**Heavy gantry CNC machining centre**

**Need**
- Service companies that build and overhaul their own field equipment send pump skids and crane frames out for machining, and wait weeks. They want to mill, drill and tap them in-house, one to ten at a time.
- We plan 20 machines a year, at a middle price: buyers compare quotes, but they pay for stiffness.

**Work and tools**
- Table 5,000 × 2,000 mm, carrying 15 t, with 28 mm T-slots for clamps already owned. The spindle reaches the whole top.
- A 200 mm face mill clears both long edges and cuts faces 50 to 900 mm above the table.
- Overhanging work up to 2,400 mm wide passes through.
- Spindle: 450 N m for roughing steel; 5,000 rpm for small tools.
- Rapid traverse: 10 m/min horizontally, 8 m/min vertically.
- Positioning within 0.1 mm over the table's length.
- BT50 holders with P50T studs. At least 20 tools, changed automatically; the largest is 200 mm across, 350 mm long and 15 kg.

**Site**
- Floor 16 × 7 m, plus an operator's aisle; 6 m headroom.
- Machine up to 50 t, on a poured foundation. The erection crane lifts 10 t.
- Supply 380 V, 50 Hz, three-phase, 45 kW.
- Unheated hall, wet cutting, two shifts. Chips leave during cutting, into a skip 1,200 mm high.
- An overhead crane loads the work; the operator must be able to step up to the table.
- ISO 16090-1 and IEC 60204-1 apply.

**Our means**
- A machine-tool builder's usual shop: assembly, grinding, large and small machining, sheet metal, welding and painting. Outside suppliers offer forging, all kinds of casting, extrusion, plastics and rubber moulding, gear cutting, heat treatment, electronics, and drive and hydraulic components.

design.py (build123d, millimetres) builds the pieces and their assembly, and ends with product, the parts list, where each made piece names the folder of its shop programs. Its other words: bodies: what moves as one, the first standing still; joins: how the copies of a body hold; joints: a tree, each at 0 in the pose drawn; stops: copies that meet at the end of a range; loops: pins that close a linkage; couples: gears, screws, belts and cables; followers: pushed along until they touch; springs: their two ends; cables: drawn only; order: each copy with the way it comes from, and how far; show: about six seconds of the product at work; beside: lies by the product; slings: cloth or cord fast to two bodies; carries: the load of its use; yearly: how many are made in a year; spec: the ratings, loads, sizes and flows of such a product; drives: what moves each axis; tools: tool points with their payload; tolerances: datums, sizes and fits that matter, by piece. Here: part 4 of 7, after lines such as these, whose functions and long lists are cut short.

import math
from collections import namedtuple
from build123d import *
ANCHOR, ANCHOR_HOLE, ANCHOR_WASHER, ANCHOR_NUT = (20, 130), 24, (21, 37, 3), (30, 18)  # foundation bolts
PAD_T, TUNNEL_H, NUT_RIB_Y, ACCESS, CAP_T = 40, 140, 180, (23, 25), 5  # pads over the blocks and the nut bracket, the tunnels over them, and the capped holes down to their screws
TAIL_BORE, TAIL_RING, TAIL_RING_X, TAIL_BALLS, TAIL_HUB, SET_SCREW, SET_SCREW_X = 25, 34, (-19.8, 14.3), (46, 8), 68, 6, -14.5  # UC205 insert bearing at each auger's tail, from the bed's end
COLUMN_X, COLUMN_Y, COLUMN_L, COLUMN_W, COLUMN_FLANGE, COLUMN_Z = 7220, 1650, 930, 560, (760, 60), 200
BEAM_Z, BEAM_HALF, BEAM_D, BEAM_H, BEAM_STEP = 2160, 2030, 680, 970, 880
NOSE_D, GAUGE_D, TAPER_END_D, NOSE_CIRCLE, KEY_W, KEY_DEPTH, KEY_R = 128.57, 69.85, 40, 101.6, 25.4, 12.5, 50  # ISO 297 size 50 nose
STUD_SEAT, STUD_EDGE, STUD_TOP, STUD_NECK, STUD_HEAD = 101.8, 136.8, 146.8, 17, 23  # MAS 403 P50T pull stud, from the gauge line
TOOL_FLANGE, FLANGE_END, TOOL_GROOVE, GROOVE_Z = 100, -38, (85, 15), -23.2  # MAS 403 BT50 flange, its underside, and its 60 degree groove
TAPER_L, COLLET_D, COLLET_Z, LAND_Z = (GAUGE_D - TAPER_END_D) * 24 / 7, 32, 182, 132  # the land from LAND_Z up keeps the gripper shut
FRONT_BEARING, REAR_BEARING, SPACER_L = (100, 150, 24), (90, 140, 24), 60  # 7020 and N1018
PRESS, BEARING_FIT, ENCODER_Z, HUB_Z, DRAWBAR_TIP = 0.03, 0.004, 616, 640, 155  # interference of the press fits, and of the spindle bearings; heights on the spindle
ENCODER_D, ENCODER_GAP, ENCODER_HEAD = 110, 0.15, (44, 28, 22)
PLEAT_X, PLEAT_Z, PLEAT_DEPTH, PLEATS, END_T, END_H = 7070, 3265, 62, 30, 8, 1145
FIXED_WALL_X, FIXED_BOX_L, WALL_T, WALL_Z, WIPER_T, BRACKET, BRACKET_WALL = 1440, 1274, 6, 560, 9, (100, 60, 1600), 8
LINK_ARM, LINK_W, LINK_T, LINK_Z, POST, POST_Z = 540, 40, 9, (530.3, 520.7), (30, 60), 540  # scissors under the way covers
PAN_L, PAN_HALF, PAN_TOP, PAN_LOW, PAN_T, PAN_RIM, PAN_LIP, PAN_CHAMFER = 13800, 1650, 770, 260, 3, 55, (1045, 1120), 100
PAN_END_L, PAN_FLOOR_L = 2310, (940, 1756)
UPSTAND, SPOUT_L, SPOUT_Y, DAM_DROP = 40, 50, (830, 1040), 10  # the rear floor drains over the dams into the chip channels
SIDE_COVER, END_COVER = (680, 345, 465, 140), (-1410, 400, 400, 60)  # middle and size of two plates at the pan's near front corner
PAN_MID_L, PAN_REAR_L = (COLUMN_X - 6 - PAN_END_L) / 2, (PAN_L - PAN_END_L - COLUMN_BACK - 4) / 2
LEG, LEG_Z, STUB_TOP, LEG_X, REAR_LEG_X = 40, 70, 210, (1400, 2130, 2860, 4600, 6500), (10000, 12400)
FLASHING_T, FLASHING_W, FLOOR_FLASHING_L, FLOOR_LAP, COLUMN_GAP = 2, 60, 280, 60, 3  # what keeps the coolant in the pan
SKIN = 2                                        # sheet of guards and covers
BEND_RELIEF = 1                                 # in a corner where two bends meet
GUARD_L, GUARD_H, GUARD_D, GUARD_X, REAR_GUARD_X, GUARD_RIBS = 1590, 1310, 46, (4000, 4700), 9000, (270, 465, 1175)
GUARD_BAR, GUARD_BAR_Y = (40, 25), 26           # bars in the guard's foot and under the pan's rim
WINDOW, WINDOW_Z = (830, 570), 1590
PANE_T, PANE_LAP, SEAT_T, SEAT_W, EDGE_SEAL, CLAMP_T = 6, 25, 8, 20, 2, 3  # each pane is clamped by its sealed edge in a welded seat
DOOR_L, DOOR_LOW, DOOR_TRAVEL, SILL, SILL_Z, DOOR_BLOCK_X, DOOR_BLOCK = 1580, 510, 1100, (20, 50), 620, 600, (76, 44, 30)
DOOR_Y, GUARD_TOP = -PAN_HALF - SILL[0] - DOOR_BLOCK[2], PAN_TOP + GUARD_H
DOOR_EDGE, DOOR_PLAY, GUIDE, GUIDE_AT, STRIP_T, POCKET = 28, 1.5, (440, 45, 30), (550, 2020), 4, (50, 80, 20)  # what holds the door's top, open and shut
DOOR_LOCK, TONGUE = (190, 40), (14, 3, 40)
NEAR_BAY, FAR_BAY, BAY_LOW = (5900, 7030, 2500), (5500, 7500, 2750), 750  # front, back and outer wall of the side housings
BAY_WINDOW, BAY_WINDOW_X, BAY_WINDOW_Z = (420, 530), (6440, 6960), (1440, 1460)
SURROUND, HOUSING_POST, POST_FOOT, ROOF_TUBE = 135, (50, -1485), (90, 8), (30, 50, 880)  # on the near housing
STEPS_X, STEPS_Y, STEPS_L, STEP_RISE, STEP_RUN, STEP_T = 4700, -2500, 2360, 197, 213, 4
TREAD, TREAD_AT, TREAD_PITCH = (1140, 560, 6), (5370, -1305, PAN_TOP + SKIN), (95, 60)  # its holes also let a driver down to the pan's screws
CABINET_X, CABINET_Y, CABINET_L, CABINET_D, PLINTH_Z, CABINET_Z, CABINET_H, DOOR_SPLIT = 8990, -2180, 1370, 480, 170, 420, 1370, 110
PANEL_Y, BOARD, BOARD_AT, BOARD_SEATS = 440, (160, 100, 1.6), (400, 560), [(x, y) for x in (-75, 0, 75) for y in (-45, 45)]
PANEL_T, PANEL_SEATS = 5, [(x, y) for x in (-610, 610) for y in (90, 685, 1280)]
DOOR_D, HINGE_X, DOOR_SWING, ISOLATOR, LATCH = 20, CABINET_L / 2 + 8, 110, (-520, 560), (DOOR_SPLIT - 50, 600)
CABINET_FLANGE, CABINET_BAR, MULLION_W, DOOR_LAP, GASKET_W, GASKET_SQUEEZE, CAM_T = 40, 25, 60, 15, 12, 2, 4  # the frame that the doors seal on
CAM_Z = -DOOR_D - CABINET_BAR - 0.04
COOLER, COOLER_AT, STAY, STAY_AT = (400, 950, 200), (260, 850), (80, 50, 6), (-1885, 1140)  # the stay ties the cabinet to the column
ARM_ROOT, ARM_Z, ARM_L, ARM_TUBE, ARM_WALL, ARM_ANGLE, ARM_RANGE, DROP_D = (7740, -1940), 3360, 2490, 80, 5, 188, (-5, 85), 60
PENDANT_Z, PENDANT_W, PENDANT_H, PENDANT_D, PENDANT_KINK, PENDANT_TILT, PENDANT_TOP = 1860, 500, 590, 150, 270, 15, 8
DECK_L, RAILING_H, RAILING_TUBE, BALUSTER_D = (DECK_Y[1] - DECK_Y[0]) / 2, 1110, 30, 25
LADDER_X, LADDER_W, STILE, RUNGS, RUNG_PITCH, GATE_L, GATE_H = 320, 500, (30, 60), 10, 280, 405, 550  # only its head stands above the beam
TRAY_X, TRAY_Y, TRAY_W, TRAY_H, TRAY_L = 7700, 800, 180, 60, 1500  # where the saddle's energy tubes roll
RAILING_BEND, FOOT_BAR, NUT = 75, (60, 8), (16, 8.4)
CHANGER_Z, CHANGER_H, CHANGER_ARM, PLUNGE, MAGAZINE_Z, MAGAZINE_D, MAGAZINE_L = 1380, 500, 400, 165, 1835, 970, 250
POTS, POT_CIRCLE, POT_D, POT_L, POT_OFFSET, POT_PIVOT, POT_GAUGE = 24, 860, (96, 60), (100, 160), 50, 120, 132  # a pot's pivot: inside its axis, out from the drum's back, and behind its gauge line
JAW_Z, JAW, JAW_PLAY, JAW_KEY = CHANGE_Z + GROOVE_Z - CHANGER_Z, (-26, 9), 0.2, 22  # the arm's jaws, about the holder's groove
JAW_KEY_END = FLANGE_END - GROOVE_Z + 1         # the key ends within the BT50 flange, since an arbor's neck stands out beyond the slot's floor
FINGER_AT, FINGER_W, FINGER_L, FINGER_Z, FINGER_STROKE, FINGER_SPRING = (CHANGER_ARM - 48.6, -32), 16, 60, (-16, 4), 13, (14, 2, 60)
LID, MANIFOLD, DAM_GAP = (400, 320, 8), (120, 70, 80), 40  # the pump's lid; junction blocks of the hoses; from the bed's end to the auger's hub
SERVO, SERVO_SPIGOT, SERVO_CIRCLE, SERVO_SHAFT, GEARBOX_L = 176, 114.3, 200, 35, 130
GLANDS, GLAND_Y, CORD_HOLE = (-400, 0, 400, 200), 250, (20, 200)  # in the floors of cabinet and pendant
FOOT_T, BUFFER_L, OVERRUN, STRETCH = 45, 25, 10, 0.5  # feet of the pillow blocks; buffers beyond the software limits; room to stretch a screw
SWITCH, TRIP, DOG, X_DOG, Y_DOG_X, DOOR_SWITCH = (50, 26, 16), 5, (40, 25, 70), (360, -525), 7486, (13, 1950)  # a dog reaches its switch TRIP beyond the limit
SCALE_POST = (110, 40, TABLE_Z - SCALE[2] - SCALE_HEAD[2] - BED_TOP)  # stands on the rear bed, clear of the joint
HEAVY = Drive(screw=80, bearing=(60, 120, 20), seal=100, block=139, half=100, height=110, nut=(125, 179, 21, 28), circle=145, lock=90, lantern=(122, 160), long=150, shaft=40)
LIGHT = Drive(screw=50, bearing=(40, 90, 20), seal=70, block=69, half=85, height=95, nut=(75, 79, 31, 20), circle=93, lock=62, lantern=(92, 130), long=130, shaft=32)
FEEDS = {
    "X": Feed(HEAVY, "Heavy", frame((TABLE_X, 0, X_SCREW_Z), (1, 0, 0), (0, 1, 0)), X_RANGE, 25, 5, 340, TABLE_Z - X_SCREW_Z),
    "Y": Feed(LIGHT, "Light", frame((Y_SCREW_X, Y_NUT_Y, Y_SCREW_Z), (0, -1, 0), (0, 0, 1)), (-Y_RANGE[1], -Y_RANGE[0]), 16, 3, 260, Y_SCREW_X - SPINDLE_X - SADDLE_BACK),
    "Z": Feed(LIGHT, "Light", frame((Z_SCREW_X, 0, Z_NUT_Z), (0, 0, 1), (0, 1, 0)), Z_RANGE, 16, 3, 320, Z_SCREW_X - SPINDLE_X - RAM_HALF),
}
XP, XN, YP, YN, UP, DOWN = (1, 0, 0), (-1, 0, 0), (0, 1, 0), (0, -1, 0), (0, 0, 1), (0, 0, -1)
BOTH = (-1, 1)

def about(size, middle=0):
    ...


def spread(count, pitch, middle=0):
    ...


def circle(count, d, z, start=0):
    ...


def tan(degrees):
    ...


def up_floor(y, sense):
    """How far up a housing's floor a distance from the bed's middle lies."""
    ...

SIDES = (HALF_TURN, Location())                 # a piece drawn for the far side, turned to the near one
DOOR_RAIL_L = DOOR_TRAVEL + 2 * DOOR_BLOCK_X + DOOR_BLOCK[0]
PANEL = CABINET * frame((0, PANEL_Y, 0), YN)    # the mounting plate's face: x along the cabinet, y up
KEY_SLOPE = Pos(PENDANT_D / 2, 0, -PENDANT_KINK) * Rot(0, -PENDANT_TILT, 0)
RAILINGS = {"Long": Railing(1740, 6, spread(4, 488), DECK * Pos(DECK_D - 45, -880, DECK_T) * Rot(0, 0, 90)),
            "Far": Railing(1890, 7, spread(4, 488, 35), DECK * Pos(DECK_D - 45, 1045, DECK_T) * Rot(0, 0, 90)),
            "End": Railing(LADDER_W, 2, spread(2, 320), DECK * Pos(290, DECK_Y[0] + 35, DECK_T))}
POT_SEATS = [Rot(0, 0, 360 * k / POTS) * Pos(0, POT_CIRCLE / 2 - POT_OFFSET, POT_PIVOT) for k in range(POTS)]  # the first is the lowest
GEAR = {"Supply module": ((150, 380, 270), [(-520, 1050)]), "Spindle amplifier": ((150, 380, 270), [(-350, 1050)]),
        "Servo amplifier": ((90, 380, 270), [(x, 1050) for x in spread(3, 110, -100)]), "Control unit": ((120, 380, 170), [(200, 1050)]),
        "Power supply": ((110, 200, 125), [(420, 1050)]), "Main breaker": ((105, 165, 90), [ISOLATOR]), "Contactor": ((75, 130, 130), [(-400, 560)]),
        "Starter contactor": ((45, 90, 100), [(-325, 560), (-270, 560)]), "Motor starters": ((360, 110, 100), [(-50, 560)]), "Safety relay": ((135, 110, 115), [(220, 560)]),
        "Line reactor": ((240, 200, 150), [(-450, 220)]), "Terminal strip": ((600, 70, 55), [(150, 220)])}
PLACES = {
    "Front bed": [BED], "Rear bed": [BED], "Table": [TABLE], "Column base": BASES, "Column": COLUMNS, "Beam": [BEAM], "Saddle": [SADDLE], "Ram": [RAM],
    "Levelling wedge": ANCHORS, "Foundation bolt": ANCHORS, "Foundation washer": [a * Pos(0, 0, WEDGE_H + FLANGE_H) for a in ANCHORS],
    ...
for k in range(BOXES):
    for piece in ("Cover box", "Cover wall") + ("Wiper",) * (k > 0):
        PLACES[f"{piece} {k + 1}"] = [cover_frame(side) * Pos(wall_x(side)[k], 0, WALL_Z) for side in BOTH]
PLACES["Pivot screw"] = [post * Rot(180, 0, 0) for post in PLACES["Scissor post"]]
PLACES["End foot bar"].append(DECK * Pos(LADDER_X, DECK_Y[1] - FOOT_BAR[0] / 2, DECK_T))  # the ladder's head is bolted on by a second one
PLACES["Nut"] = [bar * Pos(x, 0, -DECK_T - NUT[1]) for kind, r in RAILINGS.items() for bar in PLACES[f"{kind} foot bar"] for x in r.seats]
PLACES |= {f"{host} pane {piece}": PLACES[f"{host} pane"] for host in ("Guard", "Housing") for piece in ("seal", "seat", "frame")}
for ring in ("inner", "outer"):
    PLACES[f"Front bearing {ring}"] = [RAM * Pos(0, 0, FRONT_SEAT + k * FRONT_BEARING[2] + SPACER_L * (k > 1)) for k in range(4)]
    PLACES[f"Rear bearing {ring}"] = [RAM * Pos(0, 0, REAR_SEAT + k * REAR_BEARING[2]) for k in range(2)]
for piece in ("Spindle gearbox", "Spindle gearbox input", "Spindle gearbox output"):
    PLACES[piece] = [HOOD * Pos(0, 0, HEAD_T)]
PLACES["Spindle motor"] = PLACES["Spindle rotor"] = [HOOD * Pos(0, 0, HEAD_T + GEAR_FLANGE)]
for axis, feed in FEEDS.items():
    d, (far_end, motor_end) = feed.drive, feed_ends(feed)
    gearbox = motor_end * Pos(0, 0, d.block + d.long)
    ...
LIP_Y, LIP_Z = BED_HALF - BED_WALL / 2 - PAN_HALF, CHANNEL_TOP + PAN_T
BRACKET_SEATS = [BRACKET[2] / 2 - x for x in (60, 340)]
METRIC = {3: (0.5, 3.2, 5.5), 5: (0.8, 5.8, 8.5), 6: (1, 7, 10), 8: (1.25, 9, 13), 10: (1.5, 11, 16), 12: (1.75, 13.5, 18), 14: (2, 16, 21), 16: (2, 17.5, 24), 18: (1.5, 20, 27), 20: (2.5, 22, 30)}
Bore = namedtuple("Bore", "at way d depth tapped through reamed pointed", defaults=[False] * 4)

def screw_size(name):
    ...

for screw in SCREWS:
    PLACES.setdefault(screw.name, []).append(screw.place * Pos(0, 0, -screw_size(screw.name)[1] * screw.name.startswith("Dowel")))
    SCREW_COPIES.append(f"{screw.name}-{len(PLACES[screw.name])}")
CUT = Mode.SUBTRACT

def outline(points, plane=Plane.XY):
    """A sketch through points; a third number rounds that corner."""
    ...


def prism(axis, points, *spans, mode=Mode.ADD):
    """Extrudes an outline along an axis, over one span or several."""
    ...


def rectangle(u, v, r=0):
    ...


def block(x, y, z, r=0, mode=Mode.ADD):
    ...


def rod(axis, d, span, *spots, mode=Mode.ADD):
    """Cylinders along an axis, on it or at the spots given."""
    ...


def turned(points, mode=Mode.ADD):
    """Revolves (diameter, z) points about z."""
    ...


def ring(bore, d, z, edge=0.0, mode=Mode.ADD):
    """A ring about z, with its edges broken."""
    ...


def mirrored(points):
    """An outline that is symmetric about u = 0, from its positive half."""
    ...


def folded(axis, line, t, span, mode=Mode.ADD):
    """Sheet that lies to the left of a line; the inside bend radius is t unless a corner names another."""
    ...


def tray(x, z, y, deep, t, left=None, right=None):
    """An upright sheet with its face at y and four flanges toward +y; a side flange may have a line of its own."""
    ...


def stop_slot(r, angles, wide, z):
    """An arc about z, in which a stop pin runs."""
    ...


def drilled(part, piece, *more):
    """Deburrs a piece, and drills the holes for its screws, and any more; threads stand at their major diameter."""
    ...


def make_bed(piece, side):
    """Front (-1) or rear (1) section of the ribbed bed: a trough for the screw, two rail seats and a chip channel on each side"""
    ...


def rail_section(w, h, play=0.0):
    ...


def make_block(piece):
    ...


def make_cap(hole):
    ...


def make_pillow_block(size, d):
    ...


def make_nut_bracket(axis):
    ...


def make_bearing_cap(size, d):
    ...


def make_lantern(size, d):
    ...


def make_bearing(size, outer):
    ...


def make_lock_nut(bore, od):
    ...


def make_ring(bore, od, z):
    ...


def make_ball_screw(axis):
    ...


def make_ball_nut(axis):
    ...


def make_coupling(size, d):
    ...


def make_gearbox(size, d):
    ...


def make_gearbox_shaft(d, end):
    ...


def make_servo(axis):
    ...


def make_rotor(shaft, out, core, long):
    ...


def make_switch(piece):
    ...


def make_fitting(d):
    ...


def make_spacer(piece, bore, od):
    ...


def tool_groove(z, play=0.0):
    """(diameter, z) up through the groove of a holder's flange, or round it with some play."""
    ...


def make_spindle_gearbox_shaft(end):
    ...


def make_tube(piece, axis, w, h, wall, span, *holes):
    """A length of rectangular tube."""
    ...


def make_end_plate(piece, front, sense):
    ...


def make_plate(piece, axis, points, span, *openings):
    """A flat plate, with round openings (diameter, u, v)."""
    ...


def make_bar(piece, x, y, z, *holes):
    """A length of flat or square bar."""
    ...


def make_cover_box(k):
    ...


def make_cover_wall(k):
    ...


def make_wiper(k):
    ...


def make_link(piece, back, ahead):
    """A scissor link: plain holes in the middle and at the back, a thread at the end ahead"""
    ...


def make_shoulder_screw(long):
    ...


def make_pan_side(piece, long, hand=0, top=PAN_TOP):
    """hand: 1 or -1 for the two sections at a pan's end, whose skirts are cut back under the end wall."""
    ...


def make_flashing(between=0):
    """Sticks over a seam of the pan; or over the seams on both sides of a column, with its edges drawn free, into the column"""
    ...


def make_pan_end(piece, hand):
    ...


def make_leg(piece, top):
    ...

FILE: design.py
# ---------------------------------------------------------------- guards, door, steps, walkway
def window(x, z, size, y):
    prism("y", rectangle(about(size[0], x), about(size[1], z), 20 + 30 * (size == BAY_WINDOW)), y, mode=CUT)


def make_guard(piece, glazed):
    with BuildPart() as part:
        tray(about(GUARD_L), (0, GUARD_H), 0, GUARD_D, SKIN)
        if glazed:
            window(0, WINDOW_Z - PAN_TOP, WINDOW, (0, SKIN))
        return drilled(part, piece)


def round_window(size, margin, r):
    return rectangle(about(size[0] + 2 * margin), about(size[1] + 2 * margin), r)


def make_pane(size):
    with BuildPart() as part:
        prism("y", round_window(size, PANE_LAP, 30), about(PANE_T, SEAT_T / 2))
    return part.part


def make_pane_seal(size):
    free = about(SEAT_T + 0.4, SEAT_T / 2)
    with BuildPart() as part:  # drawn free, a little thicker than its seat
        prism("y", round_window(size, PANE_LAP + EDGE_SEAL, 30 + EDGE_SEAL), free)
        prism("y", round_window(size, PANE_LAP, 30), about(PANE_T, SEAT_T / 2), mode=CUT)
        window(0, 0, size, free)
    return part.part


def make_pane_seat(piece, size):
    with BuildPart() as part:
        prism("y", round_window(size, PANE_LAP + EDGE_SEAL + SEAT_W, 10), (0, SEAT_T))
        prism("y", round_window(size, PANE_LAP + EDGE_SEAL, 30), (0, SEAT_T), mode=CUT)
        return drilled(part, piece)


def make_pane_frame(piece, size):
    with BuildPart() as part:
        prism("y", round_window(size, PANE_LAP + EDGE_SEAL + SEAT_W, 10), (SEAT_T, SEAT_T + CLAMP_T))
        window(0, 0, size, (SEAT_T, SEAT_T + CLAMP_T))
        return drilled(part, piece)


def make_window_surround():
    with BuildPart() as part:
        prism("y", round_window(BAY_WINDOW, SURROUND, 10), (-PAN_T, 0))
        window(0, 0, BAY_WINDOW, (-PAN_T, 0))
        return drilled(part, "Window surround")


def make_door():
    """Its top is folded into a hook that runs behind the guard; a strip on the guard's face keeps it out."""
    top, hook, half = GUARD_TOP + 8 - DOOR_LOW, GUARD_D + DOOR_PLAY + SKIN - PAN_HALF - DOOR_Y, DOOR_L / 2
    with BuildPart() as part:
        folded("x", [(hook, top - 32), (hook, top), (-SKIN, top), (-SKIN, 0)], SKIN, about(DOOR_L - 2 * (2 * SKIN + BEND_RELIEF)))
        folded("z", [(-half, DOOR_EDGE), (-half, -SKIN), (half, -SKIN), (half, DOOR_EDGE)], SKIN, (200, top - 12))
        window(0, WINDOW_Z - DOOR_LOW, WINDOW, (-SKIN, 0))
        return drilled(part, "Door")


def make_door_pocket():
    (deep, wide, thick), gap = POCKET, (DOOR_EDGE + SKIN) / 2 + DOOR_PLAY
    with BuildPart() as part:  # takes the door's leading edge as it shuts
        prism("x", mirrored([(wide / 2, 0), (wide / 2, deep, 5), (gap + 14, deep, 3), (gap, 24, 10), (gap, 8)]), about(thick))
        return drilled(part, "Door pocket")


def make_guide_strip():
    with BuildPart() as part:
        prism("z", mirrored([(GUIDE[0] / 2, 0), (GUIDE[0] / 2, -1), (GUIDE[0] / 2 - 10, -STRIP_T)]), about(20))
    return part.part


def make_door_switch():
    long, wide = DOOR_LOCK
    with BuildPart() as part:  # its bolt, which a spring shoots through the tongue and a solenoid draws, is inside
        block((wide / 2 - long, wide / 2), about(wide), (0, wide), 4)
        block(about(TONGUE[0] + 4), about(TONGUE[1] + 4), (0, 33), mode=CUT)
        return drilled(part, "Door switch")


def make_door_actuator():
    wide, thick, long = TONGUE
    with BuildPart() as part:
        block(about(50), about(20), (0, 8), 3)
        prism("y", mirrored([(wide / 2, 8), (wide / 2, long - 4), (wide / 2 - 3, long)]), about(thick))
        rod("y", 7, about(thick), (0, long - 10), mode=CUT)
        return drilled(part, "Door actuator")


def make_door_handle():
    with BuildPart() as part:
        folded("y", [(262, 0), (262, 62, 28), (-262, 62, 28), (-262, 0)], 24, about(24))
        return drilled(part, "Door handle")


def make_door_rail():
    with BuildPart() as part:
        prism("x", rail_section(20, 18), about(DOOR_RAIL_L))
        return drilled(part, "Door rail")


def make_door_block():
    with BuildPart() as part:
        block(about(DOOR_BLOCK[0]), about(DOOR_BLOCK[1]), (5, DOOR_BLOCK[2]))
        prism("x", rail_section(20, 18, 0.04), about(DOOR_BLOCK[0]), mode=CUT)
        return drilled(part, "Door block")


def make_door_buffer():
    with BuildPart() as part:
        turned([(0, -12), (6, -12), (6, 0), (20, 0), (20, 22), (0, 22)])
    return part.part


def make_near_housing():
    (front, back, out), side = NEAR_BAY, NEAR_BAY[2] - COLUMN_Y - COLUMN_W / 2 - PAN_T
    with BuildPart() as part:
        folded("z", [(0, out - 1500), (0, 0), (back - front, 0), (back - front, side), (COLUMN_X + 120 - front, side)], PAN_T, (BAY_LOW, GUARD_TOP))
        block((0, PAN_T), (out - PAN_HALF - 10, out), (BAY_LOW, PAN_TOP + 20), mode=CUT)
        prism("x", rectangle(about(12, out + DOOR_Y + DOOR_SWITCH[0]), about(24, DOOR_SWITCH[1]), 3), (0, PAN_T), mode=CUT)  # for the door's tongue
        window(BAY_WINDOW_X[0] - front, BAY_WINDOW_Z[0], BAY_WINDOW, (0, PAN_T))
        return drilled(part, "Near housing")


def make_far_housing():
    (front, back, out), side = FAR_BAY, COLUMN_Y + COLUMN_W / 2 + PAN_T - FAR_BAY[2]
    with BuildPart() as part:
        folded("z", [(back + 120 - front, side), (back - front, side), (back - front, 0), (0, 0), (0, PAN_HALF + 2 - out)], PAN_T, (BAY_LOW, GUARD_TOP))
        window(BAY_WINDOW_X[1] - front, BAY_WINDOW_Z[1], BAY_WINDOW, (0, -PAN_T))
        return drilled(part, "Far housing")


def make_housing_floor(piece, bay, sense):
    """Laps over the pan's rim, and sheds chips and coolant into it."""
    long, column, beside = bay[1] - bay[0] - PAN_T, COLUMN_X - COLUMN_GAP - bay[0], COLUMN_Y + COLUMN_W / 2
    knee = up_floor(beside + COLUMN_GAP if long > column else beside - 0.3, sense)
    edge = [(PAN_T, -FLOOR_LAP, 5), (column, -FLOOR_LAP, 5), (column, knee), (long, knee, 5 * (long > column)), *((x, up_floor(bay[2] - PAN_T - 0.3, sense), 5) for x in (long, PAN_T))]
    with BuildPart() as part:
        prism("z", [(x, sense * y, *r) for x, y, *r in edge], (0, PAN_T))
        return drilled(part, piece)


def make_floor_flashing():
    with BuildPart() as part:  # drawn free: its edge presses on the column
        block((-FLASHING_W / 2, 0.5), about(FLOOR_FLASHING_L), (0, FLASHING_T))
    return part.part


def make_tread_plate():
    with BuildPart() as part:  # bridges the pan's apron and the chip channel inside the door
        block(about(TREAD[0]), about(TREAD[1]), (-TREAD[2], 0), 10)
        with BuildSketch() as drains:
            with GridLocations(*TREAD_PITCH, 12, 9):
                Circle(10)
        extrude(drains.sketch, -TREAD[2], mode=CUT)
        return drilled(part, "Tread plate")


def make_tread_gusset():
    outer, inner = about(TREAD[1] - 30, TREAD_AT[1])
    top, apron = TREAD_AT[2] - TREAD[2], lambda y: (y, LIP_Z + (-y - PAN_LIP[1]) * (PAN_TOP - LIP_Z) / (PAN_HALF - PAN_RIM - PAN_LIP[1]))
    return make_plate("Tread gusset", "x", [(outer, top), (inner, top), (inner, top - 40), apron(-PAN_LIP[1] - 10), apron(outer)], about(TREAD[2]))


def stair_line():
    treads = [p for k in (3, 2, 1) for p in ((k * STEP_RUN, k * STEP_RISE), ((k - 1) * STEP_RUN, k * STEP_RISE))]
    return [(3 * STEP_RUN + STEP_T, 0), (3 * STEP_RUN + STEP_T, 3 * STEP_RISE), *treads[1:], (0, 0)]


def make_folded(piece, axis, line, t, span):
    """A sheet of one section."""
    with BuildPart() as part:
        folded(axis, line, t, span)
        return drilled(part, piece)


def make_railing(kind):
    half, t = RAILINGS[kind].long / 2, RAILING_TUBE
    hoop = lambda less: [(half - less, FOOT_BAR[1]), (half - less, RAILING_H - less, RAILING_BEND + less), (less - half, RAILING_H - less, RAILING_BEND + less), (less - half, FOOT_BAR[1])]
    with BuildPart() as part:
        folded("y", hoop(0), t, about(t))
        folded("y", hoop(2), t - 4, about(t - 4), CUT)
        return drilled(part, f"{kind} railing")


def make_foot_bar(kind):
    return make_bar(f"{kind} foot bar", about(RAILINGS[kind].long), about(FOOT_BAR[0]), (0, FOOT_BAR[1]))


def make_gate():
    bar = BALUSTER_D
    with BuildPart() as part:
        prism("y", rectangle((0, GATE_L), (0, GATE_H)), about(bar))
        for x in spread(2, (GATE_L - bar) / 2, GATE_L / 2):
            prism("y", rectangle(about((GATE_L - 3 * bar) / 2, x), (bar, GATE_H - bar), 10), about(bar), mode=CUT)
        rod("z", 30, (0, GATE_H))
        rod("z", 12.08, (0, GATE_H), mode=CUT)
        stop_slot(10.5, (0, 90), 4.1, (0, 6))
    return part.part


def make_gate_hinge():
    with BuildPart() as part:  # the spring that shuts the gate is inside
        for z in ((-10, -0.04), (GATE_H + 0.04, GATE_H + 10)):
            block((-20, 15), about(40), z)
        rod("z", 12, (-10, GATE_H + 10))
        rod("z", 4, (-10, 5), (10.5, 0))  # stop pin
    return part.part


def make_pipe(piece, d, wall, long):
    with BuildPart() as part:
        ring(d - 2 * wall, d, (0, long))
        return drilled(part, piece)


# ---------------------------------------------------------------- tool changer and magazine
def make_tool_changer():
    with BuildPart() as part:
        block(about(340), (-120, 290), (0, CHANGER_H), 20)
        rod("z", 150, (CHANGER_H, CHANGER_H + 220), (0, -10))  # motor
        rod("z", 110, (-40, 0))
        rod("z", 50.08, (-40, 20), mode=CUT)
        rod("z", 110.08, (19.96, 380.04), mode=CUT)
        return drilled(part, "Tool changer")


def make_changer_sleeve():
    with BuildPart() as part:  # turns the arm's shaft, which slides in it
        ring(50.08, 110, (20, 380))
        prism("z", [p[:2] for p in circle(6, 90.1, 0)], (300 - PLUNGE, 340), mode=CUT)
    return part.part


def make_changer_arm():
    """Each jaw is a half seat with a rib in the holder's groove and a key in its slot; it opens along the arc on which the arm swings in."""
    half = [(CHANGER_ARM - 55, -55), (CHANGER_ARM + 65, -20), (CHANGER_ARM + 65, 70, 40), (CHANGER_ARM - 100, 70), (CHANGER_ARM - 200, 55)]
    (low, high), flange = (JAW_Z + z for z in JAW), TOOL_FLANGE + 2 * JAW_PLAY
    holder = [(flange, low), *tool_groove(JAW_Z, JAW_PLAY), (flange, high)]
    with BuildPart() as seat:
        turned([(0, low), *holder, (0, high)])
        block(about(JAW_KEY), (36, 60), (JAW_Z + JAW_KEY_END, high), 2, CUT)
    with BuildPart() as guide:  # of the finger, its head and its spring
        z = (FINGER_Z[0] - 0.04, FINGER_Z[1] + 0.04)
        block((-FINGER_L - FINGER_SPRING[2], 30), about(FINGER_W + 0.08), z)
        block((-FINGER_L - FINGER_STROKE, 10 - FINGER_L), about(FINGER_W + 9), z)
    with BuildPart() as jaw:
        revolve(outline([(CHANGER_ARM + u / 2, z) for u, z in mirrored(holder)], Plane.XZ), Axis((0, 0, 0), DOWN), 20)
        add(seat.part.moved(Pos(CHANGER_ARM, 0, 0)))
        add(guide.part.moved(Pos(*FINGER_AT, JAW_Z)))
    with BuildPart() as part:
        prism("z", half + [(-x, -y, *r) for x, y, *r in half], (low, high))
        add([jaw.part.moved(side) for side in SIDES], mode=CUT)
        rod("z", 50, (high, 360))
        prism("z", [p[:2] for p in circle(6, 90, 0)], (300, 340))
    return part.part


def make_changer_finger():
    with BuildPart() as part:  # the flange pushes it back, and it springs out behind it; the pin that bars it as the arm plunges is left out
        block((-FINGER_L, 0), about(FINGER_W), FINGER_Z)
        rod("z", FINGER_W, FINGER_Z)
        block((-FINGER_L, 10 - FINGER_L), about(FINGER_W + 8), FINGER_Z)
    return part.part


def make_finger_spring():
    d, wire, long = FINGER_SPRING
    with BuildPart() as part:
        for size, mode in ((d, Mode.ADD), (d - 2 * wire, CUT)):
            rod("x", size, (-FINGER_L - long, -FINGER_L), (0, sum(FINGER_Z) / 2), mode=mode)
    return part.part


def make_magazine():
    shelf = MAGAZINE_Z - CHANGER_Z - CHANGER_H
    with BuildPart() as part:
        turned([(0, 0), (MAGAZINE_D - 30, 0), (MAGAZINE_D, 15), (MAGAZINE_D, MAGAZINE_L), (MAGAZINE_D - 8, MAGAZINE_L), (MAGAZINE_D - 8, 18), (60, 18), (60, 150), (100, 150), (100, 165), (0, 165)])
        block(about(130), (POT_CIRCLE / 2, MAGAZINE_D), (18, MAGAZINE_L), mode=CUT)  # the lowest pot tips down through it
        block(about(300), (shelf - 20, shelf), (-250, 0))
        prism("x", [(shelf - 20, -250), (shelf - 20, 0), (shelf - 200, 0)], about(20))
        rod("z", 130, (-200, 0), (-200, -240))  # indexing motor
        prism("y", rectangle(about(74), (10, 92), 8), (90, 310))  # air cylinder; the fork by which it tips the pot is left out
        return drilled(part, "Magazine")


def make_magazine_disc():
    rim, (back, front) = POT_CIRCLE - 2 * POT_OFFSET - 40, about(16, POT_PIVOT)
    with BuildPart() as lug:
        block(about(20), (-30, 0), about(16))
        rod("x", 20, about(20))
        rod("x", 12, about(40))
    with BuildPart() as part:
        turned([(60.08, 18.04), (140, 18.04), (140, back), (rim, back), (rim, front), (140, front), (140, 149.96), (60.08, 149.96)])
        add([lug.part.moved(seat) for seat in POT_SEATS])
    return part.part


def make_tool_pot():
    shoulder, tail = (POT_GAUGE - long for long in POT_L)
    with BuildPart() as cup:  # bored for a BT50 taper and its P50T stud; the balls that catch the stud are left out
        turned([(STUD_HEAD + 1, tail), (POT_D[1], tail), (POT_D[1], shoulder), (POT_D[0], shoulder), (POT_D[0], POT_GAUGE), (GAUGE_D, POT_GAUGE), (TAPER_END_D, POT_GAUGE - TAPER_L),
                (TAPER_END_D, POT_GAUGE - 115), (STUD_HEAD + 1, POT_GAUGE - 115)])
    with BuildPart() as part:
        add(cup.part.moved(Pos(0, POT_OFFSET, 0)))
        prism("x", [(-12, -12, 11), (32, -12), (32, 12), (-12, 12, 11)], *((s * 10.04, s * 20) for s in BOTH))  # ears
        rod("x", 12.08, about(40), mode=CUT)
    return part.part


# ---------------------------------------------------------------- cabinet and fluid units
def make_cabinet():
    half = [(CABINET_L / 2 - CABINET_FLANGE, 0), (CABINET_L / 2, 0), (CABINET_L / 2, CABINET_D)]
    with BuildPart() as part:
        folded("z", half + [(-x, y) for x, y in reversed(half)], SKIN, (0, CABINET_H))
        rod("x", 250, (CABINET_L / 2 - SKIN, CABINET_L / 2), *((COOLER_AT[0], z) for z in about(500, COOLER_AT[1])), mode=CUT)  # to the cooler
        return drilled(part, "Cabinet")


def make_cabinet_door(piece, x, **flange):
    """The wide door shuts over a lip of the narrow one, so that its lock and the main switch keep both shut."""
    with BuildPart() as part:
        tray(x, (3, CABINET_H - 3), -DOOR_D, DOOR_D, SKIN, **flange)
        if x[0] < 0:
            rod("y", 30, (-DOOR_D, 0), ISOLATOR, LATCH, mode=CUT)
        return drilled(part, piece)


def make_door_gasket(x):
    high, middle, deep = CABINET_H - 18, CABINET_H / 2, (SKIN - DOOR_D, GASKET_SQUEEZE)
    with BuildPart() as part:  # drawn free, into the frame that squeezes it
        prism("y", rectangle(x, about(high, middle), 16), deep)
        prism("y", rectangle((x[0] + GASKET_W, x[1] - GASKET_W), about(high - 2 * GASKET_W, middle), 4), deep, mode=CUT)
    return part.part


def make_mounting_plate():
    spacers = [Bore((PANEL.inverse() * place).position, DOWN, 3, PANEL_T, True) for place in PLACES["Board spacer"]]
    with BuildPart() as part:
        block(about(1260), (60, CABINET_H - 60), (-PANEL_T, 0), 5)
        return drilled(part, "Mounting plate", *spacers)


def make_cabinet_hinge():
    """Two knuckles on their pin, each with a lug that stops the door, and a foot on the cabinet's side."""
    lug = [(0, 0), *(circle(1, 50, 0, -DOOR_SWING - more)[0][:2] for more in (40, 0))]
    with BuildPart() as part:
        rod("z", 8, about(110))
        for z in ((-55, -28), (28, 55)):
            rod("z", 15, z)
            block((-4, 3), (0, 30), z)
            prism("z", lug, z)
        block((-4, 8), (26, 50), about(110))
    return part.part


def make_hinge_leaf():
    with BuildPart() as part:
        rod("z", 15, about(55.9))
        block((0, 8), (4, 18), about(55.9))
        rod("z", 8.06, about(56), mode=CUT)
    return part.part


def make_earth_stud():
    with BuildPart() as part:  # with its washer and nut
        block(about(30), about(30), (0, 3), 4)
        turned([(0, 3), (12, 3), (12, 5), (10, 5), (10, 10), (6, 10), (6, 14), (0, 14)])
    return part.part


def make_earth_lug():
    with BuildPart() as part:
        block((-9, 22), about(16), (0, 2), 4)
        rod("x", 9, (18, 40), (0, 5))
        return drilled(part, "Earth lug")


def make_cabinet_latch():
    with BuildPart() as part:
        block(about(34), about(130), (0, 16), 8)
        rod("z", 22, (-26, 0))
        rod("z", 14.08, (-26, 16), mode=CUT)
        stop_slot(12, (-90, 0), 4.1, (11.5, 16))
        return drilled(part, "Cabinet latch")


def make_latch_handle():
    with BuildPart() as part:
        block(about(20), (-40, 30), (16.04, 28), 6)
        ring(12, 14, (27, 28), mode=CUT)  # the lock's barrel
        turned([(0, CAM_Z + 6), (14, CAM_Z + 6), (14, -28), (20, -28), (20, -26.04), (14, -26.04), (14, 17), (0, 17)])
        block(about(9), about(9), (CAM_Z, CAM_Z + 6))
        rod("z", 4, (12, 17), (0, -12))  # stop pin
        return drilled(part, "Latch handle")


def make_latch_cam():
    tongue = DOOR_SPLIT - 5 - LATCH[0]
    with BuildPart() as part:  # its ramps ride up behind the mullion and draw the door on to its gasket
        prism("x", mirrored([(10, CAM_Z - CAM_T), (10, CAM_Z - 2.5), (4, CAM_Z)]), (0, tongue))
        rod("z", 22, (CAM_Z - CAM_T, CAM_Z + 5.5))
        block(about(9.08), about(9.08), (CAM_Z, CAM_Z + 6), mode=CUT)
        return drilled(part, "Latch cam")


def make_isolator_handle():
    with BuildPart() as part:
        block(about(84), about(84), (0, 16), 10)
        rod("z", 52, (16, 30))
        block(about(20), (-70, 34), (30, 52), 8)
        rod("z", 14, (0, 12), mode=CUT)  # takes the breaker's shaft as the door shuts
        return drilled(part, "Isolator handle")


def make_cabinet_cooler():
    wide, high, deep = COOLER
    with BuildPart() as part:
        block(about(wide), about(high), (0, deep), 10)
        for y in spread(8, 30, -250) + spread(8, 30, 250):
            block(about(wide - 60), about(14, y), (deep - 8, deep), mode=CUT)
        return drilled(part, "Cabinet cooler")


def make_gear(piece):
    """A unit of the control gear: its case, two lugs, and a terminal step at top and bottom"""
    wide, high, deep = GEAR[piece][0]
    with BuildPart() as part:
        prism("x", mirrored([(high / 2, 0), (high / 2, deep * 0.7), (high / 2 - 20, deep * 0.7), (high / 2 - 20, deep)]), about(wide))
        block(about(min(wide, 60)), about(high + 40), (0, 3))
        if piece == "Main breaker":
            rod("z", 10, (deep, PANEL_Y + DOOR_D + 8))
        return drilled(part, piece)


def make_relay_board():
    with BuildPart() as part:
        block(about(BOARD[0]), about(BOARD[1]), (0, BOARD[2]))
        return drilled(part, "Relay board")


def make_board_spacer():
    with BuildPart() as part:
        prism("z", [p[:2] for p in circle(6, 6.4, 0)], (0, 10))
        rod("z", 3, (-5, 0))
        return drilled(part, "Board spacer")


def make_transformer():
    with BuildPart() as part:
        block(about(420), about(270), (60, 470), 10)
        block(about(440), about(290), (470, 485), 10)
        for s in BOTH:
            block(about(50, s * 170), about(370), (0, 60))
            rod("y", 36, about(10), (s * 160, 498))  # lifting eyes
            rod("y", 18, about(10), (s * 160, 502), mode=CUT)
        for z in spread(3, 110, 270):
            block(about(200), (-135, -129), about(30, z), mode=CUT)
    return part.part


def make_hydraulic_pack():
    with BuildPart() as part:  # tank, pump motor, accumulator and valve block
        block(about(600), about(440), (0, 380), 15)
        rod("z", 190, (380, 720), (-160, 0))
        rod("z", 150, (380, 860), (180, 100))
        block((60, 240), (-170, -50), (380, 520), 5)
    return part.part


def make_oil_cooler():
    with BuildPart() as part:
        block(about(520), about(460), (0, 1000), 20)
        rod("z", 360, (980, 1000), mode=CUT)
        for z in spread(8, 50, 550):
            block(about(400), (222, 230), about(24, z), mode=CUT)
    return part.part


def make_service_unit(piece, bowls):
    """Lubricator or air unit: a back plate, a head, and its bowls (diameter, x)"""
    with BuildPart() as part:
        block(about(200), (-120, 140), (0, 5), 8)
        block(about(190), (20, 90), (5, 130), 6)
        for d, x in bowls:
            rod("y", d, (-150, 20), (x, 68))
        return drilled(part, piece)


# ---------------------------------------------------------------- pendant
def make_arm_swivel():
    shoulder = ARM_Z - 55 - BEAM_Z - BEAM_STEP
    with BuildPart() as part:
        block(about(170), about(170), (0, 18), 10)
        turned([(36, 0), (110, 0), (110, shoulder), (60, shoulder), (60, shoulder + 110), (90, shoulder + 110), (90, shoulder + 120), (36, shoulder + 120)])
        rod("z", 36, (0, 18), mode=CUT)
        rod("z", 12, (shoulder, shoulder + 10), circle(1, 86, 0, ARM_ANGLE)[0])  # stop pin
        return drilled(part, "Arm swivel")


def make_arm_socket():
    pocket = (-ARM_TUBE / 2, ARM_TUBE / 2 + 0.4)
    with BuildPart() as part:  # its floor and roof carry the arm; the screws in its side only keep the tube in
        rod("z", 116, about(109.94))
        prism("x", rectangle(about(ARM_TUBE + 16), about(ARM_TUBE + 16), 12), (20, 190))
        prism("x", rectangle(pocket, pocket, 6), (62, 190), mode=CUT)
        rod("z", 60.06, about(110), mode=CUT)
        stop_slot(43, (-ARM_RANGE[1], -ARM_RANGE[0]), 12.1, (-55, -44))
        return drilled(part, "Arm socket")


def make_arm_plug():
    with BuildPart() as part:
        prism("x", rectangle(about(ARM_TUBE), about(ARM_TUBE), 2 * ARM_WALL), (0, 5))
        prism("x", rectangle(*[about(ARM_TUBE - 2 * ARM_WALL + 0.08)] * 2, ARM_WALL), (-15, 0))
    return part.part


def pendant_line():
    face, back = PENDANT_D / 2, -PENDANT_D / 2
    return [(back, -PENDANT_H), (face + (PENDANT_H - PENDANT_KINK) * tan(PENDANT_TILT), -PENDANT_H), (face, -PENDANT_KINK), (face, 0), (back, 0)]


def make_pendant():
    with BuildPart() as part:
        folded("y", [(-PENDANT_D / 2, 32 - PENDANT_H), *pendant_line(), (-PENDANT_D / 2, -32)], SKIN, about(PENDANT_W - 2 * SKIN))
        rod("z", DROP_D - 12, (-SKIN, 0), mode=CUT)
        rod("z", 14, (-PENDANT_H, SKIN - PENDANT_H), CORD_HOLE, mode=CUT)
        prism("x", rectangle(about(320), about(140, -135), 5), (PENDANT_D / 2 - SKIN, PENDANT_D / 2), mode=CUT)
        with Locations(KEY_SLOPE * Pos(0, 0, -160)):
            Box(4 * SKIN, 360, 160, mode=CUT)
        return drilled(part, "Pendant")


def make_pendant_side():
    with BuildPart() as part:
        prism("y", pendant_line(), about(SKIN))
        for x in spread(3, 20):  # vents
            prism("y", rectangle(about(6, x), (-140, -40), 2.5), about(SKIN), mode=CUT)
        return drilled(part, "Pendant side")


def make_screen():
    with BuildPart() as part:
        block(about(400), about(220), (0, 14), 6)
        block(about(310), about(130), (-40, 0))
        block((-170, 60), about(170), (12, 14), mode=CUT)
        with Locations((130, 0, 14)), GridLocations(24, 24, 4, 7):
            Box(18, 18, 4)
        return drilled(part, "Screen")


def make_keyboard():
    with BuildPart() as part:
        block(about(420), about(230), (0, 8), 6)
        block(about(350), about(150), (-30, 0))
        with Locations((50, 35, 8)), GridLocations(28, 28, 9, 4):
            Box(21, 21, 5)
        rod("z", 36, (8, 26), *((x, -65) for x in spread(4, 75, 50)))
        rod("z", 22, (-30, 8), (-160, 0), mode=CUT)
        return drilled(part, "Keyboard")


def make_stop_button():
    with BuildPart() as part:
        turned([(0, -30), (22, -30), (22, 0), (60, 0), (60, 2), (30, 2), (30, 22), (44, 22), (44, 32), (30, 38), (0, 38)])
    return part.part


def make_stop_station():
    with BuildPart() as part:
        block(about(100), about(24), (0, 5), 5)
        block(about(70), about(70), (0, 55), 8)
        turned([(0, 55), (30, 55), (30, 75), (44, 75), (44, 85), (30, 91), (0, 91)])
        return drilled(part, "Stop station")


def make_grommet(hole, bore, deep):
    with BuildPart() as part:  # drawn free, a little larger than its hole
        turned([(bore, -deep), (hole - 1, -deep), (hole + 0.2, 1 - deep), (hole + 0.2, 0), (hole + 10, 0), (hole + 10, 2), (hole + 8, 3), (bore, 3)])
    return part.part


def make_handwheel():
    with BuildPart() as part:
        block(about(80), about(170), (0, 42), 12)
        rod("z", 60, (42, 62), (0, -35))
        rod("z", 20, (42, 56), (-18, 45), (18, 45))
    return part.part


# ---------------------------------------------------------------- screws
def make_hexagon_nut(d, across, high):
    with BuildPart() as part:  # ISO 4032
        with BuildSketch() as flats:
            RegularPolygon(across / 2, 6, major_radius=False)
            Circle(d / 2, mode=CUT)
        extrude(flats.sketch, high)
    return part.part


def make_set_screw():
    with BuildPart() as part:  # ISO 4026
        turned([(0, -SET_SCREW), (SET_SCREW - 2, -SET_SCREW), (SET_SCREW, 1 - SET_SCREW), (SET_SCREW, 0), (0, 0)])
        with BuildSketch() as socket:
            RegularPolygon(SET_SCREW / 4, 6, major_radius=False)
        extrude(socket.sketch, -2, mode=CUT)
    return part.part


def make_screw(name):
    """ISO 4762 cap, ISO 7380 button or ISO 7045 pan head, with the origin under the head; or an ISO 2338 dowel."""
    d, long = screw_size(name)
    if name.startswith("Dowel"):
        with BuildPart() as part:
            turned([(0, 0), (0.8 * d, 0), (d, d / 10), (d, long - d / 10), (0.8 * d, long), (0, long)])
        return part.part
    if name.startswith("Cap"):
        head, high = [(METRIC[d][2], 0), (METRIC[d][2], d * 0.9), (METRIC[d][2] * 0.88, d)], d
    else:
        wide, high = (1.75 * d, 0.55 * d) if name.startswith("Button") else (1.87 * d, 0.75 * d)
        head = [(wide, 0), (wide, high * 0.2), (wide * 0.8, high * 0.7), (wide * 0.45, high)]
    with BuildPart() as part:
        turned([(0, -long), (d - 1.2, -long), (d, 0.6 - long), (d, 0), *head, (0, high)])
        with BuildSketch(Plane.XY.offset(high)) as socket:
            RegularPolygon(d * (0.4 if name.startswith("Cap") else 0.3), 6, major_radius=False)
        extrude(socket.sketch, -high * 0.55, mode=CUT)
    return part.part


# ---------------------------------------------------------------- pieces that take one of the shapes above, each with its sizes
def make_front_bed():
    return make_bed("Front bed", -1)


def make_rear_bed():
    return make_bed("Rear bed", 1)


def make_x_block():
    return make_block("X block")


def make_y_block():
    return make_block("Y block")


def make_heavy_pillow_block():
    return make_pillow_block("Heavy", HEAVY)


def make_heavy_bearing_cap():
    return make_bearing_cap("Heavy", HEAVY)


def make_heavy_lantern():
    return make_lantern("Heavy", HEAVY)


def make_heavy_bearing_inner():
    return make_bearing(HEAVY.bearing, False)


def make_heavy_bearing_outer():
    return make_bearing(HEAVY.bearing, True)


def make_heavy_lock_nut():
    return make_lock_nut(HEAVY.bearing[0], HEAVY.lock)


def make_heavy_seal():
    return make_ring(HEAVY.screw - 0.4, HEAVY.seal + 0.3, (2, 12))


def make_heavy_buffer():
    return make_ring(HEAVY.screw + 6, HEAVY.seal + 24, (-BUFFER_L, 0))


def make_heavy_coupling():
    return make_coupling("Heavy", HEAVY)


def make_heavy_gearbox():
    return make_gearbox("Heavy", HEAVY)


def make_heavy_gearbox_output():
    return make_gearbox_shaft(HEAVY, 0)


def make_heavy_gearbox_input():
    return make_gearbox_shaft(HEAVY, 1)


def make_light_pillow_block():
    return make_pillow_block("Light", LIGHT)


def make_light_bearing_cap():
    return make_bearing_cap("Light", LIGHT)


def make_light_lantern():
    return make_lantern("Light", LIGHT)


def make_light_bearing_inner():
    return make_bearing(LIGHT.bearing, False)


def make_light_bearing_outer():
    return make_bearing(LIGHT.bearing, True)


def make_light_lock_nut():
    return make_lock_nut(LIGHT.bearing[0], LIGHT.lock)


def make_light_seal():
    return make_ring(LIGHT.screw - 0.4, LIGHT.seal + 0.3, (2, 12))


def make_light_buffer():
    return make_ring(LIGHT.screw + 6, LIGHT.seal + 24, (-BUFFER_L, 0))


def make_light_coupling():
    return make_coupling("Light", LIGHT)


def make_light_gearbox():
    return make_gearbox("Light", LIGHT)


def make_light_gearbox_output():
    return make_gearbox_shaft(LIGHT, 0)


def make_light_gearbox_input():
    return make_gearbox_shaft(LIGHT, 1)


def make_x_screw():
    return make_ball_screw("X")

def make_x_nut():
    return make_ball_nut("X")


def make_x_nut_bracket():
    return make_nut_bracket("X")


def make_x_motor():
    return make_servo("X")


def make_x_rotor():
    return make_rotor(SERVO_SHAFT, 70, 110, FEEDS["X"].motor)


def make_y_screw():
    return make_ball_screw("Y")


def make_y_nut():
    return make_ball_nut("Y")


def make_y_nut_bracket():
    return make_nut_bracket("Y")


def make_y_motor():
    return make_servo("Y")


def make_y_rotor():
    return make_rotor(SERVO_SHAFT, 70, 110, FEEDS["Y"].motor)


def make_z_screw():
    return make_ball_screw("Z")


def make_z_nut():
    return make_ball_nut("Z")


def make_z_nut_bracket():
    return make_nut_bracket("Z")


def make_z_motor():
    return make_servo("Z")


def make_z_rotor():
    return make_rotor(SERVO_SHAFT, 70, 110, FEEDS["Z"].motor)


def make_overtravel_switch():
    return make_switch("Overtravel switch")


def make_limit_dog():
    return make_folded("Limit dog", "y", [(DOG[0] / 2, PAN_T - DOG[2]), (PAN_T - DOG[0] / 2, PAN_T - DOG[2]), (PAN_T - DOG[0] / 2, 0), (-70, 0)], PAN_T, about(DOG[1]))


def make_scale_post():
    return make_bar("Scale post", about(SCALE_POST[0]), about(SCALE_POST[1]), (0, SCALE_POST[2]))


def make_inner_spacer():
    return make_spacer("Inner spacer", FRONT_BEARING[0] + 0.1, 114)


def make_outer_spacer():
    return make_spacer("Outer spacer", 136, FRONT_BEARING[1] - 0.1)


def make_front_bearing_inner():
    return make_bearing(FRONT_BEARING, False)


def make_front_bearing_outer():
    return make_bearing(FRONT_BEARING, True)


def make_rear_bearing_inner():
    return make_bearing(REAR_BEARING, False)


def make_rear_bearing_outer():
    return make_bearing(REAR_BEARING, True)


def make_front_lock_nut():
    return make_lock_nut(FRONT_BEARING[0], 126)


def make_rear_lock_nut():
    return make_lock_nut(REAR_BEARING[0], 116)


def make_purge_fitting():
    return make_fitting(10)


def make_oil_fitting():
    return make_fitting(9)


def make_block_cap():
    return make_cap(ACCESS[0])


def make_bracket_cap():
    return make_cap(ACCESS[1])


def make_foundation_washer():
    return make_pipe("Foundation washer", ANCHOR_WASHER[1], (ANCHOR_WASHER[1] - ANCHOR_WASHER[0]) / 2, ANCHOR_WASHER[2])  # ISO 7089


def make_foundation_nut():
    return make_hexagon_nut(ANCHOR[0], *ANCHOR_NUT)


def make_nut():
    return make_hexagon_nut(10, *NUT)


def make_encoder_ring():
    return make_ring(70 - PRESS, ENCODER_D, (0, HUB_Z - ENCODER_Z))


def make_spindle_gearbox_output():
    return make_spindle_gearbox_shaft(0)


def make_spindle_gearbox_input():
    return make_spindle_gearbox_shaft(1)


def make_spindle_rotor():
    return make_rotor(48, 110, 170, 580)


def make_hood_strut():
    return make_tube("Hood strut", "z", 40, 40, 3, about(860))


def make_near_end_plate():
    return make_end_plate("Near end plate", PLEAT_X - 30, -1)


def make_far_end_plate():
    return make_end_plate("Far end plate", 6740, 1)


def make_motor_cover_side():
    return make_plate("Motor cover side", "x", rectangle((-260, 0), about(310), 4), about(SKIN))


def make_cable_tray():
    return make_folded("Cable tray", "y", [(-TRAY_W / 2, TRAY_H), (-TRAY_W / 2, 0), (TRAY_W / 2, 0), (TRAY_W / 2, TRAY_H)], PAN_T, about(TRAY_L))


def make_cable_bracket():
    return make_bar("Cable bracket", (-330, 90), about(50), (0, 8))


def make_cover_box_1():
    return make_cover_box(0)


def make_cover_wall_1():
    return make_cover_wall(0)


def make_cover_box_2():
    return make_cover_box(1)


def make_cover_wall_2():
    return make_cover_wall(1)


def make_wiper_2():
    return make_wiper(1)


def make_cover_box_3():
    return make_cover_box(2)


def make_cover_wall_3():
    return make_cover_wall(2)


def make_wiper_3():
    return make_wiper(2)


def make_cover_box_4():
    return make_cover_box(3)


def make_cover_wall_4():
    return make_cover_wall(3)


def make_wiper_4():
    return make_wiper(3)


def make_cover_box_5():
    return make_cover_box(4)


def make_cover_wall_5():
    return make_cover_wall(4)


def make_wiper_5():
    return make_wiper(4)


def make_cover_box_6():
    return make_cover_box(5)


def make_cover_wall_6():
    return make_cover_wall(5)


def make_wiper_6():
    return make_wiper(5)


def make_cover_end():
    return make_plate("Cover end", "x", rectangle(about(1700), (-20, 200), 30), (-WALL_T, 0))


def make_cover_bracket():
    return make_tube("Cover bracket", "x", *BRACKET[:2], BRACKET_WALL, about(BRACKET[2]), *(Bore((x, 0, BRACKET[1] / 2), DOWN, 22, BRACKET_WALL) for x in BRACKET_SEATS))


def make_scissor_post():
    return make_bar("Scissor post", about(POST[0]), about(POST[0]), (0, POST[1]), Bore((0, 0, 0), UP, 8, 16, True))


def make_first_link():
    return make_link("First link", 0, 1)


def make_scissor_link():
    return make_link("Scissor link", 1, 1)


def make_last_link():
    return make_link("Last link", 1, 0)


def make_pivot_screw():
    return make_shoulder_screw(20)


def make_knee_screw():
    return make_shoulder_screw(10)


def make_chute():
    return make_folded("Chute", "y", [(0, -55), (0, -PAN_T), (-80, -10)], PAN_T, about(320))


def make_pan_left_end():
    return make_pan_end("Pan left end", 1)


def make_pan_right_end():
    return make_pan_end("Pan right end", -1)


def make_pan_left_side():
    return make_pan_side("Pan left side", PAN_END_L, 1)


def make_pan_right_side():
    return make_pan_side("Pan right side", PAN_END_L, -1)


def make_pan_middle_side():
    return make_pan_side("Pan middle side", PAN_MID_L)


def make_pan_rear_side():
    return make_pan_side("Pan rear side", PAN_REAR_L)


def make_column_apron():
    return make_pan_side("Column apron", COLUMN_L + 6, top=583)


def make_column_flashing():
    return make_flashing(COLUMN_L)


def make_seam_flashing():
    return make_flashing()


def make_pan_front_floor():
    return make_plate("Pan front floor", "z", rectangle(about(PAN_FLOOR_L[0]), about(2200)), (-PAN_T, 0))


def make_pan_rear_floor():
    """Its front edge is turned up across the bed's end, between two spouts"""
    (front, back), inner = about(PAN_FLOOR_L[1]), SPOUT_Y[0]
    with BuildPart() as part:
        block((front, back), about(2200), (-PAN_T, 0))
        block((front, front + 4 * PAN_T), about(2 * inner), (-PAN_T, 0), mode=CUT)
        folded("y", [(front, UPSTAND), (front, -PAN_T), (back, -PAN_T)], PAN_T, about(2 * (inner - 2 * PAN_T)))
        for s in BOTH:
            prism("z", [(front, s * inner), *((front - SPOUT_L, s * y, 6) for y in SPOUT_Y), (front, s * SPOUT_Y[1])], (-PAN_T, 0))
        return drilled(part, "Pan rear floor")


def make_pan_side_cover():
    return make_plate("Pan side cover", "y", rectangle(*map(about, SIDE_COVER[2:]), 6), (-PAN_T, 0))


def make_pan_end_cover():
    return make_plate("Pan end cover", "x", rectangle(*map(about, END_COVER[2:]), 6), (-PAN_T, 0))


def make_pan_leg():
    return make_leg("Pan leg", PAN_TOP - PAN_T - GUARD_BAR[1])


def make_housing_leg():
    return make_leg("Housing leg", BAY_LOW + 60)


def make_stub_leg():
    return make_leg("Stub leg", STUB_TOP)


def make_tank_lid():
    return make_plate("Tank lid", "z", rectangle(about(LID[0]), about(LID[1]), 6), (-LID[2], 0), (154, 0, 0))


def make_window_guard():
    return make_guard("Window guard", True)


def make_rear_guard():
    return make_guard("Rear guard", False)


def make_guard_foot():
    return make_bar("Guard foot", about(GUARD_L - 20), about(GUARD_BAR[0]), (0, GUARD_BAR[1]))


def make_rim_bar():
    return make_bar("Rim bar", about(GUARD_L - 90), about(GUARD_BAR[0]), (0, GUARD_BAR[1]))


def make_guard_post():
    return make_tube("Guard post", "z", 80, 40, 2, (0, GUARD_H - GUARD_BAR[1] - 3 * SKIN))


def make_guard_rib():
    return make_tube("Guard rib", "x", 20, 40, 2, about(GUARD_L - 200))


def make_corner_post():
    return make_tube("Corner post", "z", 50, 100, 3, about(GUARD_H))


def make_guard_pane():
    return make_pane(WINDOW)


def make_guard_pane_seal():
    return make_pane_seal(WINDOW)


def make_guard_pane_seat():
    return make_pane_seat("Guard pane seat", WINDOW)


def make_guard_pane_frame():
    return make_pane_frame("Guard pane frame", WINDOW)


def make_housing_pane():
    return make_pane(BAY_WINDOW)


def make_housing_pane_seal():
    return make_pane_seal(BAY_WINDOW)


def make_housing_pane_seat():
    return make_pane_seat("Housing pane seat", BAY_WINDOW)


def make_housing_pane_frame():
    return make_pane_frame("Housing pane frame", BAY_WINDOW)


def make_door_sill():
    return make_bar("Door sill", about(DOOR_RAIL_L + 60), about(SILL[1]), (0, SILL[0]), *(Bore((s * (DOOR_RAIL_L / 2 + 10), 0, SILL[0]), DOWN, 6, 14, True) for s in BOTH))


def make_door_guide():
    return make_tube("Door guide", "x", *GUIDE[1:], 2, about(GUIDE[0]))
